**Product**
A round dial pressure gauge with a 150 mm case, reading 0 to 0.4 MPa, with its connection at the bottom.

**Who needs it and why**
Plant fitters and operators watch compressed air and cooling water at pumps, filters and vessels. They read the gauge in passing. An instrument workshop checks it every one or two years.

**Goals**
- Accuracy class 1.0
- Marks every 0.005 MPa, readable at 1.5 m
- Zero, span and window serviceable with hand tools
- If the pressure part bursts, the window must not break

**Fits**
- Gauge cock with a turning sleeve, M20x1.5 female, for a 20 mm long stem, and a flat washer made for a 6 mm spigot; the port behind the washer is clear for 5 mm
- Cocks stand at 180 mm centres, their axis 25 mm from the wall
- A 22 mm open spanner holds the gauge still while the sleeve is tightened

**Limits**
- Depth: 60 mm at most
- Mass: 1.1 kg at most, since it hangs on the cock alone

**Loads and duty**
- Steady pressure up to 0.3 MPa, with pump pulses
- Overpressure of 0.5 MPa without leak or lasting shift
- A hand leaning on the case with 150 N, at its top edge or its side

**Environment**
- -40 to +60 °C ambient, medium up to 60 °C
- Hosed down and wiped: IP65

**Volume and cost**
- 20,000 a year
- Works cost of €25 at most

**Maker**
An instrument works with presses, lathes, milling, gear cutting, welding, brazing, soldering, painting and polishing. Its regular suppliers offer die casting, forging, sintering, plastic and rubber moulding, investment casting, glass, springs, plating and standard fasteners.

# The design

**What the brief asks in numbers**

- Class 1.0 allows 1% of 0.4 MPa, or 4 kPa. On a 270° scale that is 2.7°.
- A hand at the case's top edge acts 72.5 mm above the dial centre. The thread has to carry that moment.
- A sealed case changes its inner pressure by 101 kPa × 10/293 = 3.45 kPa for each 10 K. That alone nearly uses up the accuracy class.

**Turning 0.4 MPa into 270° of pointer**

1. **Pressure element: one C-shaped flattened tube.** A diaphragm at this pressure moves about 1 mm. To swing a sector 22° it would need an arm of 1/0.39 = 2.6 mm, too short to set accurately. A helical tube moves further, but three turns of a 20 mm section stack to 60 mm, the whole depth allowed. The C-tube is 20 x 6 mm with a 0.45 mm wall, bent to 48 mm radius over 250°. I estimate that it opens 4.4° at full scale, which moves the link pin 4.9 mm.

2. **Sector and pinion, 12:1.** The link pulls on a 12.5 mm arm: 4.9/12.5 = 0.39 rad, or 22.5°. Teeth of 168 to 14 turn that into 270°, from the zero pin to the 0.4 mark. A ratio of 8:1 would need a 33.8° swing and 2.25 times the sine error. The link pin slides ±2 mm in a slot, which trims the span by at least 13% either way. It is meant for spread in the tubes, which a first batch has yet to show.

3. **A hairspring takes up backlash.** It is 0.1 x 1 mm bronze strip, about 270 mm long. Wound half a turn it gives 9.2 N mm² × π/270 mm = 0.11 N mm, which keeps the teeth on one flank.

4. **The sector limits itself.** Its fork straddles a movement pillar. It stops at 25.7°, which is 0.46 MPa, and at 5° below zero when the link is off. The teeth stay in mesh both ways. A pin in the dial stops the pointer at zero.

**One backbone from cock to pointer**

5. **A brass socket carries tube, movement and case.** If the case carried the movement, a hand on the case would shift the reading. The socket is 22 mm square, which also gives the spanner its flats. The worst stem section is the 17.8 mm thread relief: 150 N × 170 mm / 554 mm³ = 46 MPa. A notch factor of about 2 makes that 92 MPa; even annealed C360 yields only at about 124. The tightened sleeve presses the stem's end on the washer; its pull runs from the thread to that end and adds no tension in the relief.

6. **Brass, phosphor bronze and soft solder for the wetted parts.** Stainless steel with welded joints would also suit air and water, but costs more in bar, machining and welding. The €25 aim decides this. At 0.5 MPa the tip cap is pushed off with 56 N. Its solder lap of 94 mm² sees 0.6 MPa.

7. **A restrictor with a 0.6 mm orifice** screws into the inlet, damps pump pulses and can be taken out to clear it.

**A light case that keeps water out**

8. **Drawn stainless steel 304, 1 mm for the case and 0.8 mm for the bezel.** In a case of 0.8 mm, I estimate that a leaning hand raises peaks up to 250 MPa in the rib at the socket's end, above the 215 MPa yield of annealed 304. Sheet of 1 mm brings them to 250 × 0.8/1 = 200 MPa or less. Sheet of 1.5 mm would add 0.040 m² × 0.0005 m × 7,900 = 0.16 kg to the case and 0.012 m² × 0.0007 m × 7,900 = 0.07 kg to the bezel, and take the gauge to about 1.3 kg. An aluminium casting would need machined seats and a coating that survives hosing. A rib pressed across the back seats on the socket. It also sinks the four screw heads 2.9 mm inside the back.

9. **Bayonet bezel.** A ring with a cut thread needs more wall than 0.8 mm sheet has, and loose screws get lost in service. Six indented lugs run under ramps in the case's turned-down rim. They squeeze a rubber channel round the 4 mm glass.

10. **Rubber at every opening.** A ring seals the stem in its collar, squeezed 18%. Bonded washers seal the case screws.

**If the tube bursts**

11. **An 18 mm rubber plug at twelve o'clock blows out.** A blow-out back would discharge into the 6 mm gap at the wall. The opening has 900 times the orifice's area. From a 0.8 mm edge I estimate release at about 50 kPa, between 19 and 65 with tolerance and friction. The case's 1 mm edge can grip up to a quarter harder, which lifts the upper end to 65 × 1/0.8 = 81 kPa. There the glass sees 1.21 × 0.081 × 75.3²/4² = 35 MPa. Annealed glass breaks at about 45, and 45/35 = 1.3 is too little. The window is therefore toughened, to about 120 MPa.

12. **The same plug vents the case.** The fitter cuts off its nipple's tip after mounting, which removes the temperature error of a shut case.

**A scale for reading in passing**

13. **Marks reach 60 mm radius.** Eighty divisions over 270° lie 3.5 mm apart there. The thin marks are 0.6 mm wide, or 1.4 minutes of arc at 1.5 m. The figures, at every 0.1 MPa, are 7.9 mm high, or 18 minutes of arc. The unit stands below the centre. The pointer hub sits on a 1:20 taper, so a puller frees it and a tap resets zero.

**How each family is made at 20,000 a year**

- Case and bezel: deep drawn, trimmed, pierced, polished. Side tools form the collar and lugs. Bends need generous radii.
- Plates, link, sector, pointer, dial: blanked from strip, with bearing holes reamed. The sector's teeth are hobbed on its reamed bore. The dial's marks, figures and unit are engraved and inked.
- Socket: sawn square bar, turned, drilled, milled. It needs a thread relief and a round-ended tube slot.
- Tube: drawn flat, rolled to its arc, with straight ends for the solder laps.
- Tip cap: sawn from brass angle, pocket milled.
- Shafts, pillars, collet, hub: turned; the pinion is hobbed.
- Restrictor, link and span screws, zero pin: cold headed.
- Hairspring: coiled from flat wire.
- Gasket, stem seal, plug: compression moulded in cold-resistant NBR.
- Window: cut from sheet glass, edge ground, then toughened by the glass supplier.

**Bought**

Six M4x8 and two M1.6x3 screws, four bonded seals, two spring washers, one M2 lock nut.

**Assembly**

1. Solder tube to socket and cap to tube; wash and leak test.
2. Press the sector on its arbor, and collet with hairspring on the pinion shaft.
3. Build the movement between its plates, solder the spring's outer eye to a pillar, wind it, stake the pillars.
4. Screw the movement to the socket; fit the link from behind.
5. Fit dial and pointer; calibrate.
6. Stretch the seal into the stem's neck, tilt the works into the case stem first, fit the case screws.
7. Lay in the window with its gasket; twist on the bezel.
8. Fit restrictor and plug.

**Check against the brief**

- Case 150 mm: met.
- 180 mm centres: met, bezel 161 mm.
- Wall at 25 mm: met, the back is 19 mm behind the stem axis.
- Depth 60 mm: met, 50 mm.
- Mass 1.1 kg: to be tested, now about 1.06 kg (case and bezel 0.39, socket 0.33, window 0.18, the rest 0.16). That is above my own aim of 0.91 kg. Only weighing a gauge can settle the last 0.04 kg.
- Cock, washer and spanner: met. The M20x1.5 stem is 20 mm long, the spigot 6 mm thick, the square 22 mm. The restrictor's head stands 1.7 mm out of the spigot, so it ends 3 + 1.7 = 4.7 mm past the sealing face, inside the 5 mm clear port.
- Class 1.0: to be tested at 20 °C. Away from that the vent must be open, and the tube's changing stiffness still adds about 0.4% for each 10 K.
- Marks every 0.005 MPa: met. The zero mark stands at the very start of the scale, which leaves the first mark its full 3.4°.
- Readable at 1.5 m: to be tested, marks and figures both.
- Serviceable with hand tools: met. Zero and window need only the bezel off; to set the span, the works must first come out of the case.
- Steady 0.3 MPa, 0.5 MPa overpressure and pump pulses: to be tested, tube and solder first.
- 150 N on the case: to be tested. The stem bends at up to 92 MPa against 124. The rib has little margin: up to 200 MPa against a yield of 215. Any more rests on cold work from drawing, so its peak in the 1 mm case must be calculated too.
- IP65: missed in use, since the cut vent leaves a 1.3 mm hole open; with the vent shut, still to be tested. The plug needs a bought PTFE membrane vent in place of the nipple, to pass air but no jet or dust.
- Window survives a burst: to be tested, because plug release scatters widely. The toughened glass has a margin of 120/35 = 3.4.
- -40 to +60 °C: to be tested, chiefly the rubber when cold. Frost is an open point: cooling water that freezes can burst the tube. The buyer must say whether it holds antifreeze. Draining alone isn't enough, since the tube's last 70° hang down to its closed tip and can hold water. A shut case at 60 °C reaches 14 kPa, below the plug's lowest estimated release.
- €25: not costed. Brass and bronze with soft solder, thin drawn sheet and standard screws serve it.

**Next**

1. Work out the membrane vent: its size, its hold in the plug's soft roof, and what it does to the plug's release. The model that follows still has the nipple. Then cost the gauge.
2. Burst a tube behind the toughened window, lean on the case and hose the new vent.
3. Hold release until these three and all other tests named above are passed.

design.py (build123d, millimetres) builds the pieces and their assembly, and ends with product, the parts list, where each made piece names the folder of its shop programs. Its other words: bodies: what moves as one, the first standing still; joins: how the copies of a body hold; joints: a tree, each at 0 in the pose drawn; holds_by: the pair that keeps a setting, or hand, or load; flexible: thin and springy; stops: copies that meet at the end of a range; loops: pins that close a linkage; couples: gears, screws, belts and cables; springs: their two ends; order: each copy with the way it comes from, and how far; show: about six seconds of the product at work; stands: false if it is held, hung or bolted down; mounted: what a wall, door or bench holds; set: formed after fitting; flexes: a piece that bends as the hinge; yearly: how many are made in a year; spec: the ratings, loads, sizes and flows of such a product; turn: leaves its place by turning.

FILE: design.py
from math import acos, asin, atan2, cos, degrees, pi, radians, sin, sqrt, tan

from build123d import *


def polar(radius, angle):
    return Vector(radius, 0).rotate(Axis.Z, angle)


# Case and bezel
SHEET, BEZEL_SHEET = 1, 0.8
CASE_R, CASE_CORNER = 75, 2.5
COLLAR_D, COLLAR_END, COLLAR_BLEND = 30, 78.4, 1.2
RIB_W, RIB_L, RIB_CORNER, RIB_FLANK, RIB_BLEND = 24, 124, 6, 45, 3.2  # top of the rib across the back, the socket's seat
RIB_KNEE, RIB_FALL = -4, 2.5  # beyond the socket it falls away under the tube, in degrees
FILL_D, FILL_Z = 18, 19
BEZEL_R, BEZEL_BORE_R, BEZEL_CORNER = 80.5, 72.5, 2.4
BEZEL_Z, DEPTH = 32.5, 50

# Bayonet: lugs in the bezel run under tracks in the case's turned-down rim
LUGS, LUG_ANGLE = 6, 18
LUG_Z, LUG_L, LUG_R = 36, 12.5, 1.4
RIM_R, RIM_Z, SKIRT_Z = 79.5, 42, 35
TWIST, LUG_REACH, TRACK_END, RAMP = 20, 4.8, -3.4, (1, 8)  # in degrees from the closed lug
RAMP_RISE, TRACK_END_R, GAP_R = 1.2, 2, 77.9
CROWN = (RIM_R - CASE_R + SHEET) / 2
GAP = (RAMP[1], TWIST + LUG_REACH)
TRACK_Z = LUG_Z + sqrt((LUG_R + BEZEL_SHEET) ** 2 - (BEZEL_R - RIM_R) ** 2)

# Window and seals, drawn at their free size: cold-resistant NBR, 50 Shore A
GLASS_D, GLASS_T = 153, 4  # with its gasket it passes between the bezel's lugs
GASKET_WEB, GASKET_LAP, GASKET_LIP, GASKET_CONE, SQUEEZE = 1.2, 3, 2, 30, 0.25  # the lower lip's cone centres it in the rim
GASKET_FOOT, GASKET_TOP, BEAD_R, BEAD_W, BEAD_H = 2.7, 1, 75.3, 1, 1.2  # the bezel bears on a narrow bead
SEAT_R = RIM_R - CROWN * (1 + sin(radians(GASKET_CONE)))
GLASS_Z = RIM_Z - CROWN * (1 - cos(radians(GASKET_CONE))) + GASKET_LIP - SQUEEZE
SEAL_NOSE = 1
SEAL_D, SEAL_BORE, SEAL_L = 28.9, 21, 6
PLUG_D, PLUG_H, PLUG_L, PLUG_WALL, PLUG_ROOF = 22, 2, 4, 1.5, 1.2
PLUG_GRIP, PLUG_GROOVE, PLUG_BARB = 0.3, 1.6, 0.3
NIPPLE, VENT_D, VENT_END = [(4, 1.2), (3, 1.6)], 1.3, 1  # foot and tip; the tip is cut off after mounting, to vent the case

# Socket: M20x1.5 pressure connection with sealing face and spigot, after EN 837-1
STEM_Z, SQUARE, CORNER_D, SQUARE_END = 19, 22, 26, 95
THREAD_D, THREAD_PITCH, THREAD_L = 20, 1.5, 20
RELIEF_D, RELIEF_L = 17.8, 2.5
NOSE_D, NOSE_L = 17.5, 3
SPIGOT_D, SPIGOT_L = 6, 3
RECESS_D, RECESS_L = 4.4, 0.8
SEAT_END = SQUARE_END + THREAD_L
STEM_END = SEAT_END + SPIGOT_L
PAD_Z = STEM_Z - SQUARE / 2
SOCKET_TOP, NECK_END, NECK_D = 8, 79.8, 21.5  # inner end and the seal's round neck, from the dial's centre
NECK_TOP = COLLAR_END - SEAL_L
BORE_D, INLET_THREAD, INLET_PITCH, INLET_TAP_L = 2.5, 3, 0.5, 8
INLET_RELIEF = 1  # the thread's mouth is drilled out for the restrictor's plain neck
STEP_Z, STEP_END, SLOT_DEPTH = 22, 41, 6  # movement seat and tube slot
MOUNT_X, MOUNT_Y, MOUNT_THREAD, MOUNT_HOLE = 6, -34.5, 4, 4.5
CASE_MOUNT_YS, CASE_TAP_L, CASE_CORE = (-13, -56), 7.5, (3.3, 10)
PEG_X, PEG_Y, PEG_D, PEG_H, PEG_HOLE = 7, -21, 2.9, 0.9, (3, 2)  # half-sheared pegs locate the movement
MOUNTS = [Vector(x, MOUNT_Y) for x in (-MOUNT_X, MOUNT_X)]
CASE_MOUNTS = [Vector(x, y) for y in CASE_MOUNT_YS for x in (-MOUNT_X, MOUNT_X)]
PEGS = [Vector(x, PEG_Y) for x in (-PEG_X, PEG_X)]
WASHER_D, WASHER_BORE, WASHER_T, SPRING_WASHER_BORE, SPRING_WASHER_T = 9, 4.6, 1, 4.3, 0.5
RESTRICTOR = [(INLET_THREAD, 4.5), (2.7, 0.8), (3.8, 2.5)]  # (diameter, length) of thread, neck and head
ORIFICE_D, OUTLET_D = 0.6, 1.2
DRIVE_W, DRIVE_DEPTH = 0.6, 0.8  # screwdriver slots

# Bourdon tube and its tip
TUBE_R, TUBE_ARC, TUBE_LEAD = 48, 250, 5
TUBE_W, TUBE_H, TUBE_CORNER, TUBE_WALL = 6, 20, 2.95, 0.45
TUBE_OPENS = 4.4  # degrees at 0.4 MPa; the tip swings 4.9 mm about the arc's centroid
SOLDER_GAP = 0.1
TUBE_CENTRE = Vector(SLOT_DEPTH - SQUARE / 2 - TUBE_LEAD, 0)
TIP_HEADING = 180 - TUBE_ARC
TUBE_END = TUBE_CENTRE + polar(TUBE_R, TIP_HEADING + 90) + polar(TUBE_LEAD, TIP_HEADING)
TUBE_PIVOT = TUBE_CENTRE + polar(TUBE_R * sin(radians(TUBE_ARC / 2)) / radians(TUBE_ARC / 2), 270 - TUBE_ARC / 2)
CAP_H, CAP_LUG, CAP_T, CAP_W = 25, 12, 3, 9  # a slice of brass angle
CAP_LAP, TIP_REACH = 2, 7
CAP_SINK_D = 2.6  # clears the link screw's plain neck, so that its shoulder seats
TIP_PIN = TUBE_END + polar(TIP_REACH, TIP_HEADING)

# Gears, 12 to 1
MODULE, SHIFT, BACKLASH = 0.3, 0.3, 0.03
PINION_TEETH, SECTOR_TEETH, FAN_TEETH, SPARE_TEETH = 14, 168, 20, 5
PINION_D = MODULE * (PINION_TEETH + 2 + 2 * SHIFT)
SECTOR_R = MODULE * (SECTOR_TEETH / 2 + 1 - SHIFT)
SECTOR_Z, SECTOR_HUB_D, PINION_Z, PINION_L = 28.2, 9, 27.5, 3
TRAIN_ANGLE = -35
ARBOR_AT = polar(MODULE * (PINION_TEETH + SECTOR_TEETH) / 2, TRAIN_ANGLE)

# Plates and fits
PLATE_T, PLATE_GAP, PLATE_MARGIN = 1.6, 8.8, 6
SIGHT_D, SIGHT_AT = 11, (2, -11)
BOSS_D, BOSS_H = 3, 1.2
BASE_TOP = STEP_Z + PLATE_T
TOP_PLATE_Z = BASE_TOP + PLATE_GAP
PIVOT_D, JOURNAL_D, SEAT_D = 2, 2.5, 3
PLAY, END_PLAY, TIGHT = 0.04, 0.1, 0.025
TAPER, TAPER_L, TAPER_SPARE = 1 / 20, 4.3, 0.8  # the pointer's seat: it is pulled and tapped on again to set zero
TAPER_D = 2.4  # at the hub's mouth; drawn 0.02 tight

# Link; its screw is clamped along the sector's slot to set the span, and its bow is closed or spread to set linearity
TAIL_ANGLE, TAIL_W, SPAN_ARM, SPAN_TRAVEL, SPAN_SLOT = -22, 7, 12.5, 4, 2.1
SPAN_PIN = ARBOR_AT + polar(SPAN_ARM, TAIL_ANGLE)
LINK_L = (TIP_PIN - SPAN_PIN).length
STRIP, LINK_W, LINK_BOW, LINK_EYE_D, LINK_HOLE = 0.8, 2.5, 5, 6.5, 3.5
PIN_D, PIN_PITCH, SPAN_SCREW_L, NUT_AF, NUT_H, NUT_RING = 2, 0.4, 4.5, 4, 1.6, (3.8, 0.6)
PIN_HEAD = [(LINK_HOLE - 0.1, STRIP + 2 * END_PLAY), (5, 1.5)]  # shoulder and head of both link pivots
PIN_Z, CAP_TOP = SECTOR_Z - PIN_HEAD[0][1], SECTOR_Z + CAP_T

# Hairspring and pillars
SPRING_Z, SPRING_T, SPRING_H, SPRING_SEAT_D = 25, 0.1, 1, 4.2
SPRING_PITCH, SPRING_HALF_TURNS, SPRING_LEG, SPRING_EYE = 1, 15, 5, 270
SPRING_RADII = [(SPRING_SEAT_D + SPRING_T + i * SPRING_PITCH) / 2 for i in range(SPRING_HALF_TURNS)]
COLLET = [(5.2, PINION_Z - SPRING_Z - SPRING_H), (SPRING_SEAT_D, SPRING_H), (5, 0.4)]  # flange that stops on the pinion, neck, staked lip
PILLARS = [Vector(-SPRING_RADII[-1] - SPRING_RADII[0], SPRING_LEG).rotate(Axis.Z, TRAIN_ANGLE), Vector(17, -23.5)]
PILLAR_D, TENON_HOLE = 5, 3
PILLAR = [(PILLAR_D, SPRING_Z - BASE_TOP), (SPRING_SEAT_D, SPRING_H), (PILLAR_D, TOP_PLATE_Z - SPRING_Z - SPRING_H)]
TENON = [(4.2, BOSS_H), (TENON_HOLE - PLAY, PLATE_T)]  # staked head, on which the dial rests, and shank

# Stops: a fork on the sector straddles the second pillar, so that the teeth stay in mesh both ways
BACK_STOP, OVERLOAD_STOP, PRONG_W, PRONG_L = -5, 25.7, 3, 10
FORK = PILLARS[1] - ARBOR_AT
FORK_ANGLE, FORK_SPREAD = degrees(atan2(FORK.Y, FORK.X)), degrees(asin((PILLAR_D + PRONG_W) / 2 / FORK.length))
PRONG_ANGLES = (FORK_ANGLE + FORK_SPREAD - BACK_STOP, FORK_ANGLE - FORK_SPREAD - OVERLOAD_STOP)

# Dial
DIAL_D, DIAL_T = 146, 0.8
DIAL_Z = TOP_PLATE_Z + PLATE_T + BOSS_H
FACE_Z = DIAL_Z + DIAL_T
DIAL_SCREW_X, DIAL_SCREW_Y, DIAL_THREAD = 6, -23.5, 1.6
DIAL_SCREWS = [Vector(x, DIAL_SCREW_Y) for x in (-DIAL_SCREW_X, DIAL_SCREW_X)]
SWEEP, DIVISIONS, HEAVY_EVERY = 270, 80, 10
ZERO_ANGLE = 90 + SWEEP / 2  # the zero pin holds the pointer on the zero mark
TICKS = {i: ZERO_ANGLE - i * SWEEP / DIVISIONS for i in range(DIVISIONS + 1)}
HEAVY_TICKS = [angle for i, angle in TICKS.items() if i % HEAVY_EVERY == 0]
SCALE_R, TICK_L, HALF_TICK_L, TICK_W, TICK_DEPTH = 60, 6, 7.5, 0.6, 0.28
TICK_LENGTHS = [HALF_TICK_L if 2 * i == HEAVY_EVERY else TICK_L for i in range(HEAVY_EVERY)]
HEAVY_R, HEAVY_L, HEAVY_STROKES = 51, 5.6, (-0.45, 0, 0.45)
ZERO_BAR_R, ZERO_BAR_L = 53.5, 3
FIGURES = {"0": TICKS[0], "0.1": TICKS[20], "0.2": TICKS[40], "0.3": TICKS[60], "0.4": TICKS[80], "MPa": 270}
FIGURE_R, FIGURE_H, FIGURE_W, FIGURE_GAP, POINT_D = 38, 7, 0.9, 2, 1.4
STROKES = {  # the corners of each sign's line
    "0": [(1, 0), (3, 0), (4, 1), (4, 6), (3, 7), (1, 7), (0, 6), (0, 1), (1, 0)],
    "1": [(1, 5), (3, 7), (3, 0)],
    "2": [(0, 6), (1, 7), (3, 7), (4, 6), (4, 4), (0, 0), (4, 0)],
    "3": [(0, 7), (4, 7), (2, 4), (4, 3), (4, 1), (3, 0), (1, 0), (0, 1)],
    "4": [(3, 0), (3, 7), (0, 2), (4, 2)],
    ".": [(0, 0.25)],
    "M": [(0, 0), (0, 7), (2.5, 3), (5, 7), (5, 0)],
    "P": [(0, 0), (0, 7), (3, 7), (4, 6), (4, 4), (3, 3), (0, 3)],
    "a": [(0, 5), (3, 5), (4, 4), (4, 0), (1, 0), (0, 1), (0, 2), (1, 3), (4, 3)],
}

# Pointer and zero pin
POINTER_Z, POINTER_T, POINTER_EYE_D = 40.3, 0.5, 9.6
BLADE_L, BLADE_ROOT, BLADE_TIP = 55.5, 4, 0.6
WEIGHT_L, WEIGHT_ROOT, WEIGHT_W = 25.5, 2, 14
HUB_HEAD, HUB_VENT_D = (8, 1.2), 1.3
HUB_Z, HUB_D, HUB_BEAD, HUB_NECK_D, HUB_DRILL = 35, 5, (6.2, 0.5), 4, (2.1, 5)
HUB = [(HUB_NECK_D, POINTER_Z - HUB_BEAD[1] - HUB_Z), HUB_BEAD, (HUB_D, POINTER_T), HUB_HEAD]
STOP_R, STOP_D = 47, 1.6
STOP_OFFSET = (STOP_D + BLADE_ROOT - (BLADE_ROOT - BLADE_TIP) * STOP_R / BLADE_L) / 2
STOP_AT = Vector(STOP_R, STOP_OFFSET).rotate(Axis.Z, ZERO_ANGLE)
ZERO_PIN = [(2.4, 0.5), (STOP_D, DIAL_T), (3, 0.8), (STOP_D, 5.7)]  # riveted tail, shank, collar, pin
DIAL_HOLES = [(Vector(), HUB_NECK_D + 3), (STOP_AT, STOP_D + 0.1), *[(p, DIAL_THREAD + 0.2) for p in DIAL_SCREWS]]

# Shafts, as (diameter, length) from the back toward the window
LOW_SHOULDER, HIGH_SHOULDER = BASE_TOP + END_PLAY, TOP_PLATE_Z - END_PLAY
PIVOT = (PIVOT_D - PLAY, PLATE_T + END_PLAY)
PILOT = (SEAT_D - PLAY, 0.9)  # leads sector and collet onto their press seats
ARBOR = [PIVOT, (4.5, SECTOR_Z - LOW_SHOULDER), (SEAT_D + TIGHT, HIGH_SHOULDER - PILOT[1] - SECTOR_Z), PILOT, PIVOT]
PINION_SHAFT = [PIVOT, PILOT, (SEAT_D + TIGHT, PINION_Z - PILOT[1] - LOW_SHOULDER), (PINION_D, PINION_L), (3.4, HIGH_SHOULDER - PINION_Z - PINION_L),
                (JOURNAL_D - PLAY, HUB_Z - TAPER_SPARE - HIGH_SHOULDER), (JOURNAL_D - PLAY, TAPER_L)]
LEAD = 0.2  # chamfer on turned ends

UP = (Align.CENTER, Align.CENTER, Align.MIN)
DOWN = (Align.CENTER, Align.CENTER, Align.MAX)


def height(steps):
    return sum(length for _, length in steps)


def stepped(steps, z=0, lead=0, taper=0):
    """A round piece of (diameter, length) steps from z upward; the last narrows by taper, and both ends are chamfered by lead."""
    outline = [(0, z)]
    for d, length in steps:
        outline += [(d / 2, z), (d / 2, z + length)]
        z += length
    outline[-1] = ((d - taper * length) / 2, z)
    with BuildPart() as piece:
        with BuildSketch(Plane.XZ):
            Polygon(*dict.fromkeys(outline), (0, z), align=None)
        revolve(axis=Axis.Z)
        if lead:
            rims = piece.edges().filter_by(GeomType.CIRCLE).sort_by(Axis.Z)
            chamfer([rims[0], rims[-1]], lead)
    return piece.part


def tooth_gap(teeth, shift):
    """One gap of a 20 degree involute gear, centred on +x."""
    pitch_r, pressure = MODULE * teeth / 2, radians(20)
    base, root, top = pitch_r * cos(pressure), pitch_r + MODULE * (shift - 1.25), pitch_r + MODULE * (shift + 1.05)
    at_base = (pi / 2 - 2 * shift * tan(pressure) + BACKLASH / MODULE) / teeth - tan(pressure) + pressure
    low = max(base, root)
    flank = [polar(r, degrees(at_base + tan(acos(base / r)) - acos(base / r))) for r in (low, (low + top) / 2, top)]
    with BuildSketch() as gap:
        with BuildLine():
            ThreePointArc(*flank)
            Polyline((root, 0), *([flank[0] * (root / base)] if root < base else []), flank[0])
            Line(flank[2], (top + MODULE, 0))
            mirror(about=Plane.XZ)
        make_face()
    return gap.sketch


def case_form(inset):
    """The room inside the case's outer (inset 0) or inner (inset SHEET) face, up to the rim."""
    rise = PAD_Z - SHEET
    foot = rise / tan(radians(RIB_FLANK)) + inset * tan(radians(RIB_FLANK / 2))
    with BuildPart() as rib:
        with BuildSketch():
            RectangleRounded(RIB_W + 2 * foot, RIB_L + 2 * foot, RIB_CORNER + foot)
        extrude(amount=rise, taper=90 - RIB_FLANK)
        split(bisect_by=Plane((0, RIB_KNEE, rise)).rotated((-RIB_FALL, 0, 0)), keep=Keep.BOTTOM)
        fillet([e for e in rib.edges() if e.bounding_box().min.Z > 1 and e.distance_to((0, RIB_KNEE, rise)) > 1], RIB_BLEND + inset)
    with BuildPart() as form:
        Cylinder(CASE_R - inset, RIM_Z - CROWN - inset, align=UP)
        fillet(form.edges().sort_by(Axis.Z)[0], CASE_CORNER - inset)
        add(rib.part, mode=Mode.SUBTRACT)
        fillet(form.faces().sort_by(Axis.Z)[0].inner_wires()[0].edges(), RIB_BLEND + SHEET - inset)
    return Pos(0, 0, inset) * form.part


def drawn_case():
    """The cup with its rim turned over and down."""
    with BuildPart() as cup:
        add(case_form(0))
        add(case_form(SHEET), mode=Mode.SUBTRACT)
        with BuildSketch(Plane.XZ):
            with Locations((RIM_R - CROWN, RIM_Z - CROWN)):
                Circle(CROWN)
                Circle(CROWN - SHEET, mode=Mode.SUBTRACT)
                Rectangle(3 * CROWN, 2 * CROWN, align=(Align.CENTER, Align.MAX), mode=Mode.SUBTRACT)
            with Locations((RIM_R, SKIRT_Z)):
                Rectangle(SHEET, RIM_Z - CROWN - SKIRT_Z, align=(Align.MAX, Align.MIN))
        revolve(axis=Axis.Z)
    return cup.part


def trimmed_case():
    with BuildPart() as tracks:  # cut from the rim for each lug: round stop, land, ramp and entry gap
        with BuildSketch(Plane.YZ.offset(CASE_R / 2)):
            stop, land, mouth, last = (polar(RIM_R, a).Y for a in (TRACK_END, *RAMP, TWIST))
            Polygon((stop, SKIRT_Z - 1), (last, SKIRT_Z - 1), (mouth, TRACK_Z + RAMP_RISE), (land, TRACK_Z), (stop, TRACK_Z), align=None)
            with Locations((stop, TRACK_Z - TRACK_END_R)):
                Circle(TRACK_END_R)
        extrude(amount=CASE_R)
        Cylinder(CASE_R + 1, DEPTH, align=UP, mode=Mode.SUBTRACT)
        with BuildSketch(Plane.XZ.rotated((0, 0, GAP[0]))):
            with Locations((GAP_R, SKIRT_Z)):
                Rectangle(3, DEPTH - SKIRT_Z, align=Align.MIN)
        revolve(axis=Axis.Z, revolution_arc=GAP[1] - GAP[0])
    with BuildPart() as case:
        add(drawn_case())
        with PolarLocations(0, LUGS, LUG_ANGLE):
            add(tracks.part, mode=Mode.SUBTRACT)
        with Locations(*CASE_MOUNTS):
            Hole(MOUNT_HOLE / 2)
        with Locations(Plane((0, CASE_R, FILL_Z), z_dir=(0, 1, 0))):
            Cylinder(FILL_D / 2, 4, mode=Mode.SUBTRACT)
    return case.part


def collar_form(inset):
    """The case's room with the stem collar blended on, to the outer or inner face."""
    with BuildPart() as form:
        Cylinder(CASE_R - inset, RIM_Z, align=UP)
        with Locations(Plane((0, 0, STEM_Z), z_dir=(0, -1, 0))):
            Cylinder(COLLAR_D / 2 - inset, COLLAR_END + inset, align=UP)
        fillet(form.edges().filter_by(GeomType.BSPLINE), COLLAR_BLEND + inset)
    return form.part


def make_case():
    patch = Plane((0, -COLLAR_END, STEM_Z), z_dir=(0, -1, 0)) * Cylinder(COLLAR_D / 2 + COLLAR_BLEND + 0.15, 14)
    with BuildPart() as collar:
        add(collar_form(0))
        add(collar_form(SHEET), mode=Mode.SUBTRACT)
        add(patch, mode=Mode.INTERSECT)
    with BuildPart() as case:
        add(trimmed_case())
        add(patch, mode=Mode.SUBTRACT)
        add(collar.part)
    return case.part


def bezel_form(inset, z=BEZEL_Z):
    with BuildPart() as form:
        with Locations((0, 0, z)):
            Cylinder(BEZEL_R - inset, DEPTH - inset - z, align=UP)
        fillet(form.edges().sort_by(Axis.Z)[-1], BEZEL_CORNER - inset)
    return form.part


def drawn_bezel():
    with BuildPart() as ring:
        add(bezel_form(0))
        add(bezel_form(BEZEL_SHEET), mode=Mode.SUBTRACT)
        Hole(BEZEL_BORE_R)
    return ring.part


def lug(grown):
    with BuildPart() as bead:
        with BuildSketch():
            SlotOverall(LUG_L + 2 * grown, 2 * (LUG_R + grown), rotation=90)
            split(bisect_by=Plane.YZ)
        revolve(axis=Axis.Y)
    return Pos(0, 0, LUG_Z) * bead.part


def make_bezel():
    with BuildPart() as bezel:
        add(drawn_bezel())
        with PolarLocations(BEZEL_R, LUGS, LUG_ANGLE):
            add(lug(BEZEL_SHEET))
            add(lug(0), mode=Mode.SUBTRACT)
        add(bezel_form(0), mode=Mode.INTERSECT)
    return bezel.part


def make_window():
    with BuildPart() as window:
        Cylinder(GLASS_D / 2, GLASS_T, align=UP)
    return window.part


def make_window_gasket():
    bore, edge, top = GLASS_D / 2 - GASKET_LAP, GLASS_D / 2 + GASKET_WEB, GLASS_T + GASKET_TOP
    slope = tan(radians(GASKET_CONE))
    with BuildPart() as gasket:  # a channel round the glass
        with BuildSketch(Plane.XZ) as section:
            Polygon((bore, top), (bore, -GASKET_FOOT), (SEAT_R - (GASKET_FOOT - GASKET_LIP) / slope, -GASKET_FOOT),
                    (edge, (edge - SEAT_R) * slope - GASKET_LIP), (edge, top), align=None)
            fillet(section.vertices().sort_by_distance((edge, top))[0], GASKET_TOP)
            with Locations((BEAD_R, top)):
                SlotOverall(2 * BEAD_H, BEAD_W, rotation=90)
        revolve(axis=Axis.Z)
        add(make_window(), mode=Mode.SUBTRACT)
    return gasket.part


def make_stem_seal():
    with BuildPart() as seal:  # it lies in the socket's neck, and enters the collar's flare from inside, nose first
        add(stepped([(SEAL_D, SEAL_NOSE + SEAL_L)], -SEAL_NOSE, SEAL_NOSE))
        Hole(SEAL_BORE / 2)
    return seal.part


def make_fill_plug():
    neck = FILL_D / 2 + PLUG_GRIP
    with BuildPart() as plug:  # a soft cap, hollow toward the case, that blows out if the tube bursts
        with BuildSketch(Plane.XZ) as section:
            Polygon((0, -PLUG_L), (neck - 2 * PLUG_GRIP, -PLUG_L), (neck + PLUG_BARB, -PLUG_GROOVE), (neck, -PLUG_GROOVE),
                    (neck, 0), (PLUG_D / 2, 0), (PLUG_D / 2, PLUG_H), (0, PLUG_H), align=None)
            fillet(section.vertices().group_by(Axis.X)[-1].sort_by(Axis.Y)[-1], PLUG_H / 2)
        revolve(axis=Axis.Z)
        add(stepped(NIPPLE, PLUG_H))
        hollow = [(2 * (neck - PLUG_WALL), PLUG_L + PLUG_H - PLUG_ROOF), (VENT_D, PLUG_ROOF + height(NIPPLE) - VENT_END)]
        add(stepped(hollow, -PLUG_L), mode=Mode.SUBTRACT)
    return plug.part


def stem_outline():
    """(radius, distance from the dial's centre) from the spigot to the shoulder behind the seal."""
    crest, lead = THREAD_D / 2, (THREAD_D - NOSE_D) / 2
    return [(SPIGOT_D / 2 - 0.3, STEM_END), (SPIGOT_D / 2, STEM_END - 0.3), (SPIGOT_D / 2, SEAT_END),
            (NOSE_D / 2 - 0.5, SEAT_END), (NOSE_D / 2, SEAT_END - 0.5), (NOSE_D / 2, SEAT_END - NOSE_L),
            (crest, SEAT_END - NOSE_L - lead), (crest, SQUARE_END), (CORNER_D / 2 - 0.5, SQUARE_END),
            (CORNER_D / 2, SQUARE_END - 0.5), (CORNER_D / 2, NECK_TOP), (CORNER_D / 2 + 3, NECK_TOP)]


def make_socket():
    """The stem's axis is y; the origin lies on the pointer's axis."""
    inlet, side = Plane.XZ.offset(STEM_END), Plane((-SQUARE / 2, -TUBE_R, 0), x_dir=(0, 0, 1), z_dir=(-1, 0, 0))
    with BuildPart() as socket:
        with BuildSketch():
            Polygon((0, -STEM_END), *[(r, -y) for r, y in stem_outline()], (SQUARE, -SOCKET_TOP), (0, -SOCKET_TOP), align=None)
            with Locations((RELIEF_D / 2, -SQUARE_END)):
                Rectangle(SQUARE, RELIEF_L, align=(Align.MIN, Align.MAX), mode=Mode.SUBTRACT)
            with Locations((NECK_D / 2, -NECK_END)):
                Rectangle(SQUARE, NECK_END - NECK_TOP, align=Align.MIN, mode=Mode.SUBTRACT)
        revolve(axis=Axis.Y)
        Box(SQUARE, 3 * STEM_END, SQUARE, mode=Mode.INTERSECT)
        with Locations((0, 0, STEP_Z - STEM_Z)):
            Box(SQUARE, 2 * STEP_END, SQUARE, align=UP, mode=Mode.SUBTRACT)
        with Locations(*MOUNTS):
            Hole(MOUNT_THREAD / 2)
        with Locations((0, 0, STEP_Z - STEM_Z)), Locations(*PEGS):
            Hole(PEG_HOLE[0] / 2, PEG_HOLE[1])
        with Locations((0, 0, -SQUARE / 2)), Locations(*CASE_MOUNTS):
            Hole(MOUNT_THREAD / 2, CASE_TAP_L)
            Hole(CASE_CORE[0] / 2, CASE_CORE[1])
        with BuildSketch(side):
            SlotOverall(TUBE_H + 2 * SOLDER_GAP, TUBE_W + 2 * SOLDER_GAP)
        extrude(amount=-SLOT_DEPTH, mode=Mode.SUBTRACT)
        with Locations(side):
            Hole(BORE_D / 2, SQUARE / 2)
        with Locations(inlet):
            CounterBoreHole(INLET_THREAD / 2, RECESS_D / 2, RECESS_L, INLET_TAP_L)
            Hole(BORE_D / 2, STEM_END - TUBE_R + BORE_D)
    return socket.part


def make_restrictor():
    thread, neck, head = (length for _, length in RESTRICTOR)
    with BuildPart() as restrictor:
        add(stepped(RESTRICTOR, -thread - neck))
        Hole(ORIFICE_D / 2)
        with Locations((0, 0, -neck)):
            Cylinder(OUTLET_D / 2, thread, align=DOWN, mode=Mode.SUBTRACT)
        with Locations((0, 0, head)):
            Box(RECESS_D, DRIVE_W, DRIVE_DEPTH, align=DOWN, mode=Mode.SUBTRACT)
    return restrictor.part


def make_bourdon_tube():
    with BuildPart() as tube:
        with BuildLine():
            Line((TUBE_LEAD, -TUBE_R), (0, -TUBE_R))
            arc = JernArc((0, -TUBE_R), (-1, 0), TUBE_R, -TUBE_ARC)
            PolarLine(arc @ 1, TUBE_LEAD, TIP_HEADING)
        with BuildSketch(Plane.YZ.offset(TUBE_LEAD)):
            with Locations((-TUBE_R, 0)):
                RectangleRounded(TUBE_W, TUBE_H, TUBE_CORNER)
            offset(amount=-TUBE_WALL, mode=Mode.SUBTRACT)
        sweep()
    return tube.part


def make_tip_cap():
    """The tube bottoms in a pocket of the long leg; the short leg, along x, is the link's lug."""
    with BuildPart() as cap:
        with BuildSketch(Plane.XZ):
            Rectangle(CAP_T, CAP_H, align=Align.MIN)
            Rectangle(CAP_LUG, CAP_T, align=Align.MIN)
        extrude(amount=CAP_W / 2, both=True)
        with BuildSketch(Plane.YZ):
            with Locations((0, CAP_TOP - STEM_Z)):
                SlotOverall(TUBE_H + 2 * SOLDER_GAP, TUBE_W + 2 * SOLDER_GAP, rotation=90)
        extrude(amount=CAP_LAP, mode=Mode.SUBTRACT)
        with Locations((CAP_LAP + TIP_REACH, 0, CAP_T)):
            CounterSinkHole(PIN_D / 2, CAP_SINK_D / 2, counter_sink_angle=90)
    return cap.part


def make_link():
    with BuildPart() as link:
        with BuildSketch() as outline:
            with BuildLine(mode=Mode.PRIVATE):
                bow = ThreePointArc((-LINK_L / 2, 0), (0, -LINK_BOW), (LINK_L / 2, 0))
            SlotArc(bow, LINK_W)
            with GridLocations(LINK_L, 0, 2, 1):
                Circle(LINK_EYE_D / 2)
            fillet([v for v in outline.vertices() if v.Y < -0.1], 2)
        extrude(amount=STRIP)
        with GridLocations(LINK_L, 0, 2, 1):
            Hole(LINK_HOLE / 2)
    return link.part


def make_span_screw():
    with BuildPart() as screw:
        add(stepped([(PIN_D, SPAN_SCREW_L), *PIN_HEAD], -SPAN_SCREW_L))
        with Locations(screw.faces().sort_by(Axis.Z)[-1]):
            Box(LINK_EYE_D, DRIVE_W, DRIVE_DEPTH, align=DOWN, mode=Mode.SUBTRACT)
    return screw.part


def plate(feet, pinion_hole):
    with BuildPart() as blank:
        with BuildSketch():
            Polygon(PILLARS[0], *feet, PILLARS[1], ARBOR_AT, align=None)
            offset(amount=PLATE_MARGIN)
        extrude(amount=PLATE_T)
        Hole(pinion_hole / 2)
        with Locations(ARBOR_AT):
            Hole(PIVOT_D / 2)
        with Locations(*PILLARS):
            Hole(TENON_HOLE / 2)
        with Locations(SIGHT_AT):
            Hole(SIGHT_D / 2)
    return blank.part


def make_base_plate():
    with BuildPart() as base:
        add(plate(MOUNTS, PIVOT_D))
        with Locations(*MOUNTS):
            Hole(MOUNT_HOLE / 2)
        with Locations(*PEGS):
            Cylinder(PEG_D / 2, PEG_H, align=DOWN)
            with Locations((0, 0, PLATE_T)):
                Hole(PEG_D / 2, PEG_H)
    return base.part


def make_top_plate():
    with BuildPart() as top:
        add(plate(DIAL_SCREWS[:1], JOURNAL_D))
        with Locations(*DIAL_SCREWS):  # embossed seats for the dial
            with Locations((0, 0, PLATE_T)):
                Cone(BOSS_D / 2 + BOSS_H, BOSS_D / 2, BOSS_H, align=UP)
            Cone(BOSS_D / 2 + BOSS_H, BOSS_D / 2, BOSS_H, align=UP, mode=Mode.SUBTRACT)
            Hole(DIAL_THREAD / 2)
    return top.part


def sector_blank(radius=SECTOR_R):
    """Fan, hub, stop fork and slotted tail; at zero the pinion lies along +x."""
    pitch, tail = 360 / SECTOR_TEETH, TAIL_ANGLE - TRAIN_ANGLE + 180
    with BuildPart() as blank:
        with BuildSketch() as outline:
            Polygon((0, 0), polar(2 * radius, (SPARE_TEETH - FAN_TEETH) * pitch), polar(2 * radius, SPARE_TEETH * pitch), align=None)
            Circle(radius, mode=Mode.INTERSECT)
            SlotCenterPoint(polar(radius / 3, (SPARE_TEETH - FAN_TEETH / 2) * pitch), (0, 0), TAIL_W)
            SlotCenterPoint(polar((SPAN_ARM + SPAN_TRAVEL / 2) / 2, tail), (0, 0), TAIL_W)
            for angle in PRONG_ANGLES:
                SlotCenterPoint(polar(PRONG_L / 2, angle - TRAIN_ANGLE + 180), (0, 0), PRONG_W)
            Circle(SECTOR_HUB_D / 2)
            with Locations(polar(SPAN_ARM, tail)):
                SlotCenterToCenter(SPAN_TRAVEL, SPAN_SLOT, rotation=tail, mode=Mode.SUBTRACT)
        extrude(amount=PLATE_T)
        Hole(SEAT_D / 2)
    return blank.part


def make_sector():
    pitch, gap = 360 / SECTOR_TEETH, tooth_gap(SECTOR_TEETH, -SHIFT)
    with BuildPart() as sector:
        add(sector_blank())
        with BuildSketch():
            with PolarLocations(0, FAN_TEETH + 1, SPARE_TEETH * pitch, -FAN_TEETH * pitch, endpoint=True):
                add(gap)
        extrude(amount=PLATE_T, mode=Mode.SUBTRACT)
    return sector.part


def make_sector_arbor():
    return stepped(ARBOR, lead=LEAD)


def make_pinion_shaft():
    gap = tooth_gap(PINION_TEETH, SHIFT)
    with BuildPart() as shaft:
        add(stepped(PINION_SHAFT, lead=LEAD, taper=TAPER))
        with BuildSketch(Plane.XY.offset(PINION_Z - STEP_Z)):
            with PolarLocations(0, PINION_TEETH, 180 / PINION_TEETH):
                add(gap)
        extrude(amount=PINION_L, mode=Mode.SUBTRACT)
    return shaft.part


def make_pillar():
    return stepped([*TENON, *PILLAR, *TENON[::-1]], -height(TENON))


def make_collet():
    with BuildPart() as collet:
        add(stepped(COLLET, -COLLET[0][1]))
        Hole(SEAT_D / 2)
    return collet.part


def make_hairspring():
    """The first half turn lies in the collet; the eye at the outer end closes round a pillar's groove."""
    with BuildPart() as spring:
        with BuildLine():
            end, heading = (SPRING_RADII[0], 0), (0, -1)
            for radius in SPRING_RADII:
                arc = JernArc(end, heading, radius, -180)
                end, heading = arc @ 1, arc % 1
            leg = Line(end, end + heading * SPRING_LEG)
            JernArc(leg @ 1, heading, SPRING_RADII[0], SPRING_EYE)
        with BuildSketch(Plane.XZ):
            with Locations((SPRING_RADII[0], 0)):
                Rectangle(SPRING_T, SPRING_H)
        sweep()
    return spring.part


def groove(length):
    """One 90 degree stroke of the engraver in the dial's face."""
    with BuildPart() as stroke:
        with BuildSketch(-Plane.XY.offset(DIAL_T)):
            SlotCenterToCenter(length, TICK_W)
        extrude(amount=TICK_DEPTH, taper=45)
    return stroke.part


def figure(text):
    """Figures or letters in round strokes of the engraver, centred on the origin."""
    x = 0
    with BuildSketch() as drawn:
        for sign in text:
            corners = [Vector(x + a, b) for a, b in STROKES[sign]]
            for start, end in zip(corners, corners[1:]):
                SlotCenterPoint((start + end) / 2, end, FIGURE_W)
            if sign == ".":
                with Locations(corners[0]):
                    Circle(POINT_D / 2)
            x = max(corner.X for corner in corners) + FIGURE_GAP
    return Pos((FIGURE_GAP - x) / 2, -FIGURE_H / 2) * drawn.sketch


def make_dial():
    figures = [(polar(FIGURE_R, angle), figure(text)) for text, angle in FIGURES.items()]
    with BuildPart() as dial:
        Cylinder(DIAL_D / 2, DIAL_T, align=UP)
        for place, d in DIAL_HOLES:
            with Locations(place):
                Hole(d / 2)
        for length in (TICK_L, HALF_TICK_L):
            with Locations(*[Rot(Z=angle) * Pos(SCALE_R - length / 2) for i, angle in TICKS.items() if TICK_LENGTHS[i % HEAVY_EVERY] == length]):
                add(groove(length), mode=Mode.SUBTRACT)
        for side in HEAVY_STROKES:
            with Locations(*[Rot(Z=angle) * Pos(HEAVY_R, side) for angle in HEAVY_TICKS]):
                add(groove(HEAVY_L), mode=Mode.SUBTRACT)
            with Locations(Rot(Z=ZERO_ANGLE) * Pos(ZERO_BAR_R + side) * Rot(Z=90)):
                add(groove(ZERO_BAR_L), mode=Mode.SUBTRACT)
        with BuildSketch(Plane.XY.offset(DIAL_T)):
            for place, drawn in figures:
                with Locations(place):
                    add(drawn)
        extrude(amount=-TICK_DEPTH, mode=Mode.SUBTRACT)
    return dial.part


def make_zero_pin():
    return stepped(ZERO_PIN, -height(ZERO_PIN[:2]))


def make_pointer():
    with BuildPart() as pointer:
        with BuildSketch():
            Polygon((0, WEIGHT_ROOT / 2), (-WEIGHT_L, WEIGHT_W / 2), (-WEIGHT_L, -WEIGHT_W / 2), (0, -WEIGHT_ROOT / 2), align=None)
            Circle(WEIGHT_L - 0.1, mode=Mode.INTERSECT)
            Polygon((0, -BLADE_ROOT / 2), (BLADE_L, -BLADE_TIP / 2), (BLADE_L, BLADE_TIP / 2), (0, BLADE_ROOT / 2), align=None)
            Circle(POINTER_EYE_D / 2)
        extrude(amount=POINTER_T)
        Hole(HUB_D / 2 + 0.05)
    return pointer.part


def make_pointer_hub(steps=HUB):
    with BuildPart() as hub:
        add(stepped(steps, lead=LEAD))
        Cone(TAPER_D / 2, (TAPER_D - TAPER * TAPER_L) / 2, TAPER_L, align=UP, mode=Mode.SUBTRACT)
        Hole(HUB_DRILL[0] / 2, HUB_DRILL[1])
        Hole(HUB_VENT_D / 2)
    return hub.part


def make_screw(d, length, head_d, head_h):
    """ISO 7045 pan head with a cross recess."""
    with BuildPart() as screw:
        add(stepped([(d, length), (head_d, head_h)], -length))
        fillet(screw.edges().sort_by(Axis.Z)[-1], head_h / 2)
        with BuildSketch(Plane.XY.offset(head_h)):
            Rectangle(head_d / 2, d / 4)
            Rectangle(d / 4, head_d / 2)
        extrude(amount=-head_h / 2, mode=Mode.SUBTRACT)
    return screw.part


def make_washer(bore, thickness):
    with BuildPart() as washer:
        Cylinder(WASHER_D / 2, thickness, align=UP)
        Hole(bore / 2)
    return washer.part


def make_span_nut():
    with BuildPart() as nut:
        with BuildSketch():
            RegularPolygon(NUT_AF / 2, 6, major_radius=False)
        extrude(amount=NUT_H)
        add(stepped([NUT_RING], NUT_H))
        Hole(PIN_D / 2)
    return nut.part


def at(point, z):
    return [point.X, point.Y, z]


if __name__ == "__main__":
    pillar, shoulder_screw = make_pillar(), make_span_screw()
    washer, spring_washer = make_washer(WASHER_BORE, WASHER_T), make_washer(SPRING_WASHER_BORE, SPRING_WASHER_T)
    mount_screw, dial_screw = make_screw(MOUNT_THREAD, 8, 8, 3.1), make_screw(DIAL_THREAD, 3, 3.2, 1.3)
    assembly = Compound(children=[
        Location() * make_case(),  # Case-1
        Location() * make_bezel(),  # Bezel-1
        Location((0, 0, GLASS_Z)) * make_window(),  # Window-1
        Location((0, 0, GLASS_Z)) * make_window_gasket(),  # Window gasket-1
        Location((0, -COLLAR_END, STEM_Z), (-90, 0, 0)) * make_stem_seal(),  # Stem seal-1
        Location((0, CASE_R, FILL_Z), (-90, 0, 0)) * make_fill_plug(),  # Fill plug-1
        *[Location(at(p, PAD_Z - SHEET - WASHER_T)) * washer for p in CASE_MOUNTS],  # Sealing washer
        *[Location(at(p, PAD_Z - SHEET - WASHER_T), (180, 0, 0)) * mount_screw for p in CASE_MOUNTS],  # Case screw
        Location((0, 0, STEM_Z)) * make_socket(),  # Socket-1
        Location((0, RECESS_L - STEM_END, STEM_Z), (90, 0, 30)) * make_restrictor(),  # Restrictor-1
        Location(at(TUBE_CENTRE, STEM_Z)) * make_bourdon_tube(),  # Bourdon tube-1
        Location(Plane(at(TUBE_END - polar(CAP_LAP, TIP_HEADING), CAP_TOP), x_dir=polar(1, TIP_HEADING), z_dir=(0, 0, -1))) * make_tip_cap(),  # Tip cap-1
        Location(at(TIP_PIN, SECTOR_Z), (180, 0, 0)) * shoulder_screw,  # Link screw-1
        Location(Plane(at((TIP_PIN + SPAN_PIN) / 2, PIN_Z + END_PLAY), x_dir=TIP_PIN - SPAN_PIN, z_dir=(0, 0, 1))) * make_link(),  # Link-1
        Location(at(SPAN_PIN, SECTOR_Z), (180, 0, 0)) * shoulder_screw,  # Span screw-1
        Location(at(SPAN_PIN, SECTOR_Z + PLATE_T)) * make_span_nut(),  # Span nut-1
        Location((0, 0, STEP_Z)) * make_base_plate(),  # Base plate-1
        Location((0, 0, TOP_PLATE_Z)) * make_top_plate(),  # Top plate-1
        *[Location(at(p, BASE_TOP)) * pillar for p in PILLARS],  # Pillar
        *[Location(at(p, BASE_TOP)) * spring_washer for p in MOUNTS],  # Spring washer
        *[Location(at(p, BASE_TOP + SPRING_WASHER_T)) * mount_screw for p in MOUNTS],  # Movement screw
        Location(at(ARBOR_AT, STEP_Z)) * make_sector_arbor(),  # Sector arbor-1
        Location(at(ARBOR_AT, SECTOR_Z), (0, 0, TRAIN_ANGLE + 180)) * make_sector(),  # Sector-1
        Location((0, 0, STEP_Z), (0, 0, TRAIN_ANGLE)) * make_pinion_shaft(),  # Pinion shaft-1
        Location((0, 0, SPRING_Z + SPRING_H), (180, 0, 0)) * make_collet(),  # Collet-1
        Location((0, 0, SPRING_Z + SPRING_H / 2), (0, 0, TRAIN_ANGLE)) * make_hairspring(),  # Hairspring-1
        Location((0, 0, DIAL_Z)) * make_dial(),  # Dial-1
        *[Location(at(p, FACE_Z)) * dial_screw for p in DIAL_SCREWS],  # Dial screw
        Location(at(STOP_AT, FACE_Z)) * make_zero_pin(),  # Zero pin-1
        Location((0, 0, POINTER_Z), (0, 0, ZERO_ANGLE)) * make_pointer(),  # Pointer-1
        Location((0, 0, HUB_Z)) * make_pointer_hub(),  # Pointer hub-1
    ])

FRONT, BACK = [0, 0, 1], [0, 0, -1]
CASING_TILT = 16  # the calibrated works go into the case stem first, at this angle
READING, RATIO = ZERO_ANGLE - TICKS[DIVISIONS], SECTOR_TEETH / PINION_TEETH
FULL_BAR, PROOF = 4, 1.3
OVERLOAD = OVERLOAD_STOP * RATIO / READING

product = {
    "name": "Bourdon tube pressure gauge, 150 mm, 0 to 0.4 MPa",
    "yearly": 20000,
    "pieces": {
        "Case": {"folder": "case", "material": "stainless steel 304", "finish": "polished stainless steel"},
        "Bezel": {"folder": "bezel", "material": "stainless steel 304", "finish": "polished stainless steel"},
        "Window": {"folder": "window", "material": "soda-lime glass", "finish": "clear"},  # toughened
        "Window gasket": {"folder": "window_gasket", "material": "rubber NBR", "finish": "black rubber"},
        "Stem seal": {"folder": "stem_seal", "material": "rubber NBR", "finish": "black rubber"},
        "Fill plug": {"folder": "fill_plug", "material": "rubber NBR", "finish": "black rubber"},
        "Socket": {"folder": "socket", "material": "brass C360", "finish": "brass", "threads": [
            {"male": True, "d": THREAD_D, "pitch": THREAD_PITCH, "from": [0, NOSE_L - SEAT_END, 0], "to": [0, -SQUARE_END - RELIEF_L, 0]},
            {"male": False, "d": INLET_THREAD, "pitch": INLET_PITCH, "from": [0, RECESS_L + INLET_RELIEF - STEM_END, 0], "to": [0, INLET_TAP_L - STEM_END, 0]}]},
        "Restrictor": {"folder": "restrictor", "material": "brass C260", "finish": "brass", "threads": [
            {"male": True, "d": INLET_THREAD, "pitch": INLET_PITCH, "from": [0, 0, -RESTRICTOR[1][1]], "to": [0, 0, -height(RESTRICTOR[:2])]}]},
        "Bourdon tube": {"folder": "bourdon_tube", "material": "phosphor bronze", "finish": "bronze", "flexible": True},
        "Tip cap": {"folder": "tip_cap", "material": "brass C360", "finish": "brass", "threads": [
            {"male": False, "d": PIN_D, "pitch": PIN_PITCH, "from": [CAP_LAP + TIP_REACH, 0, 0], "to": [CAP_LAP + TIP_REACH, 0, CAP_T]}]},
        "Link": {"folder": "link", "material": "brass C260", "finish": "brass"},
        "Link screw": {"folder": "span_screw", "material": "brass C260", "finish": "brass", "threads": [  # tight on its shoulder, and lacquered
            {"male": True, "d": PIN_D, "pitch": PIN_PITCH, "from": [0, 0, -PIN_PITCH], "to": [0, 0, -SPAN_SCREW_L]}]},
        "Span screw": {"folder": "span_screw", "material": "brass C260", "finish": "brass"},
        "Base plate": {"folder": "base_plate", "material": "brass C260", "finish": "brass"},
        "Top plate": {"folder": "top_plate", "material": "brass C260", "finish": "brass"},
        "Pillar": {"folder": "pillar", "material": "brass C260", "finish": "brass", "set": True},
        "Sector": {"folder": "sector", "material": "brass C260", "finish": "brass"},
        "Sector arbor": {"folder": "sector_arbor", "material": "nickel silver", "finish": "nickel silver"},
        "Pinion shaft": {"folder": "pinion_shaft", "material": "nickel silver", "finish": "nickel silver"},
        "Collet": {"folder": "collet", "material": "brass C260", "finish": "brass", "set": True},
        "Hairspring": {"folder": "hairspring", "material": "phosphor bronze", "finish": "bronze", "flexible": True},
        "Dial": {"folder": "dial", "material": "aluminium 5052-H32", "finish": "white paint"},
        "Zero pin": {"folder": "zero_pin", "material": "brass C260", "finish": "brass", "set": True},
        "Pointer": {"folder": "pointer", "material": "aluminium 5052-H32", "finish": "black paint"},
        "Pointer hub": {"folder": "pointer_hub", "material": "brass C260", "finish": "brass", "set": True},
        "Case screw": {"bought": "ISO7045 M4x8", "finish": "stainless steel"},  # with thread-locking compound
        "Movement screw": {"bought": "ISO7045 M4x8", "finish": "stainless steel"},
        "Dial screw": {"bought": "ISO7045 M1.6x3", "finish": "nickel"},  # locked with a drop of lacquer
        "Sealing washer": {"bought": "bonded seal M4, 4.6 x 9 x 1", "finish": "stainless steel", "material": "stainless steel 304", "grams": 0.3},
        "Spring washer": {"bought": "DIN137 M4", "finish": "stainless steel"},
        "Span nut": {"bought": "ISO10511 M2", "finish": "stainless steel"},
    },
    "bodies": {
        "frame": ["Case-1"],
        "bezel": ["Bezel-1"],
        "tip": ["Tip cap-1", "Link screw-1"],
        "link": ["Link-1"],
        "sector": ["Sector-1", "Sector arbor-1", "Span screw-1", "Span nut-1"],
        "pointer": ["Pinion shaft-1", "Collet-1", "Pointer hub-1", "Pointer-1"],
    },
    "joins": [
        ["Bourdon tube-1", "Socket-1", "solder"],  # soft solder, all three
        ["Tip cap-1", "Bourdon tube-1", "solder"],
        ["Hairspring-1", "Pillar-1", "solder"],  # the eye is closed in the groove first; the inner end is staked in the collet
        *[[f"Pillar-{i}", p, "stake"] for i in (1, 2) for p in ("Base plate-1", "Top plate-1")],
        ["Sector arbor-1", "Sector-1", "press"],
        ["Pinion shaft-1", "Collet-1", "press"],
        ["Pinion shaft-1", "Pointer hub-1", "press"],  # a self-locking taper that a puller frees
        ["Pointer hub-1", "Pointer-1", "stake"],
        ["Zero pin-1", "Dial-1", "stake"],
    ],
    "joints": [
        # the whole arc unbends, until the sector stops at 114% of full scale
        {"name": "pressure", "type": "hinge", "on": "frame", "moves": "tip", "at": at(TUBE_PIVOT, STEM_Z), "axis": FRONT,
         "range": [0, OVERLOAD * TUBE_OPENS], "flexes": "Bourdon tube-1", "holds_by": "load"},
        {"name": "link", "type": "hinge", "on": "tip", "moves": "link", "at": at(TIP_PIN, PIN_Z), "axis": FRONT, "range": [-TUBE_OPENS, 0]},
        {"name": "sector", "type": "hinge", "on": "frame", "moves": "sector", "at": at(ARBOR_AT, SECTOR_Z), "axis": FRONT,
         "range": [0, OVERLOAD_STOP]},
        {"name": "pointer", "type": "hinge", "on": "frame", "moves": "pointer", "at": [0, 0, SECTOR_Z], "axis": FRONT, "range": [-OVERLOAD * READING, 0]},
        # the bezel also rises along its greased ramps as it turns, and comes off at the gaps
        {"name": "bayonet", "type": "hinge", "on": "frame", "moves": "bezel", "at": [0, 0, TRACK_Z], "axis": FRONT,
         "range": [0, TWIST], "holds_by": ["Window gasket-1", "Bezel-1"]},
    ],
    # slackened for calibration, this pin slides along the sector's slot and sets the span by -13% to +18%
    "loops": [{"between": ["link", "sector"], "at": at(SPAN_PIN, PIN_Z), "axis": FRONT}],
    "couples": [{"follows": "pointer", "drive": "sector", "ratio": -RATIO, "between": ["Pinion shaft-1", "Sector-1"]}],
    "stops": [{"joint": "pointer", "at": 0, "between": ["Pointer-1", "Zero pin-1"]},
              {"joint": "sector", "at": OVERLOAD_STOP, "between": ["Sector-1", "Pillar-2"]},
              {"joint": "bayonet", "at": 0, "between": ["Bezel-1", "Case-1"]}],
    "springs": [{"copy": "Hairspring-1", "from": ["pointer", at(polar(SPRING_RADII[0], TRAIN_ANGLE), SPRING_Z + SPRING_H / 2)],
                 "to": ["frame", at(PILLARS[0] + polar(SPRING_RADII[0], TRAIN_ANGLE - SPRING_EYE), SPRING_Z + SPRING_H / 2)]},
                {"copy": "Bourdon tube-1", "from": ["frame", [SLOT_DEPTH - SQUARE / 2, -TUBE_R, STEM_Z]], "to": ["tip", at(TUBE_END, STEM_Z)]}],
    "order": [
        {"group": "sector", "steps": [{"put": ["Sector arbor-1"]}, {"put": ["Sector-1"], "from": FRONT, "travel": 10}]},
        {"group": "pinion", "steps": [
            {"put": ["Hairspring-1"]},
            {"put": ["Collet-1"], "from": FRONT, "travel": 5},
            {"put": ["Pinion shaft-1"], "from": FRONT, "travel": 10}]},
        {"group": "movement", "steps": [
            {"put": ["Base plate-1"]},
            {"put": ["Pillar-1", "Pillar-2"], "from": FRONT, "travel": 10},
            {"put": ["@pinion"], "from": FRONT, "travel": 20},
            {"put": ["@sector"], "from": FRONT, "travel": 20},
            {"put": ["Top plate-1"], "from": FRONT, "travel": 10}]},
        {"group": "dial", "steps": [{"put": ["Dial-1"]}, {"put": ["Zero pin-1"], "from": FRONT, "travel": 5}]},
        {"group": "pointer", "steps": [{"put": ["Pointer-1"]}, {"put": ["Pointer hub-1"], "from": FRONT, "travel": 10}]},
        {"group": "works", "steps": [
            {"put": ["Socket-1"]},
            {"put": ["Bourdon tube-1"], "path": [[-SLOT_DEPTH - 2, 0, 0], [0, 0, 30]]},
            {"put": ["Tip cap-1"], "path": [at(polar(5, TIP_HEADING), 0), [0, 0, 30]]},
            {"put": ["@movement"], "from": FRONT, "travel": 20},
            {"put": ["Spring washer-1", "Spring washer-2"], "from": FRONT, "travel": 20},
            {"put": ["Movement screw-1", "Movement screw-2"], "from": FRONT, "travel": 30},
            {"put": ["Link-1"], "from": BACK, "travel": 30},
            {"put": ["Link screw-1", "Span screw-1"], "from": BACK, "travel": 30},
            {"put": ["Span nut-1"], "from": FRONT, "travel": 15},
            {"put": ["@dial"], "from": FRONT, "travel": 10},
            {"put": ["Dial screw-1", "Dial screw-2"], "from": FRONT, "travel": 15},
            {"put": ["@pointer"], "from": FRONT, "travel": 15},
            {"put": ["Stem seal-1"], "from": [0, -1, 0], "travel": 50}]},  # stretched over the square, and greased
        # the gasket is stretched over the glass's edge and greased
        {"group": "window", "steps": [{"put": ["Window-1"]}, {"put": ["Window gasket-1"], "from": FRONT, "travel": 10}]},
        {"put": ["Case-1"]},
        {"put": ["@works"], "turn": {"at": [0, -COLLAR_END - SHEET, 2 * STEM_Z], "axis": [1, 0, 0], "angle": CASING_TILT},
         "path": [[0, 50 * cos(radians(CASING_TILT)), 50 * sin(radians(CASING_TILT))], [0, 0, 50]]},
        {"put": [f"Sealing washer-{i + 1}" for i in range(len(CASE_MOUNTS))], "from": BACK, "travel": 10},
        {"put": [f"Case screw-{i + 1}" for i in range(len(CASE_MOUNTS))], "from": BACK, "travel": 20},
        {"put": ["@window"], "from": FRONT, "travel": 10},
        {"put": ["Bezel-1"], "turn": {"at": [0, 0, 0], "axis": FRONT, "angle": sum(GAP) / 2}, "from": FRONT, "travel": 25},
        {"put": ["Restrictor-1"], "from": [0, -1, 0], "travel": 10},
        {"put": ["Fill plug-1"], "from": [0, 1, 0], "travel": 12},
    ],
    "show": [{"move": {"pressure": TUBE_OPENS / 2}, "seconds": 1.5}, {"move": {"pressure": TUBE_OPENS}, "seconds": 2}, {"move": {"pressure": 0}, "seconds": 2.5}],
    "stands": False, "mounted": ["Socket-1"],  # in use it is screwed upright into a gauge cock
    "spec": {
        "size": [2 * BEZEL_R, 200, DEPTH], "grams": 1060, "bar": FULL_BAR, "ip": 65, "range_c": [-40, 60],
        "mates": [["Socket-1", "M20x1.5", [0, -SEAT_END, STEM_Z], [0, -1, 0]]],
        "wetted": ["Socket-1", "Restrictor-1", "Bourdon tube-1", "Tip cap-1"], "meets": ["air", "water"],
        "loads": [*[{"in": copy, "bar": PROOF * FULL_BAR} for copy in ("Bourdon tube-1", "Socket-1")],
                  {"on": "Case-1", "newtons": 150, "way": FRONT, "at": [0, CASE_R - CASE_CORNER, 0]},  # a hand leans on the case
                  {"on": "Case-1", "newtons": 150, "way": [1, 0, 0], "at": [-CASE_R, 0, STEM_Z]}],
        "work": [{"drive": "pressure", "by": "fluid", "out": "pointer", "travel": OVERLOAD * READING}],
        "flows": [{"of": "air", "bar": FULL_BAR, "in": [0, 1 - STEM_END, STEM_Z], "out": at(TUBE_END, STEM_Z), "bore": ORIFICE_D}],  # a dead end at the cap
    },
}
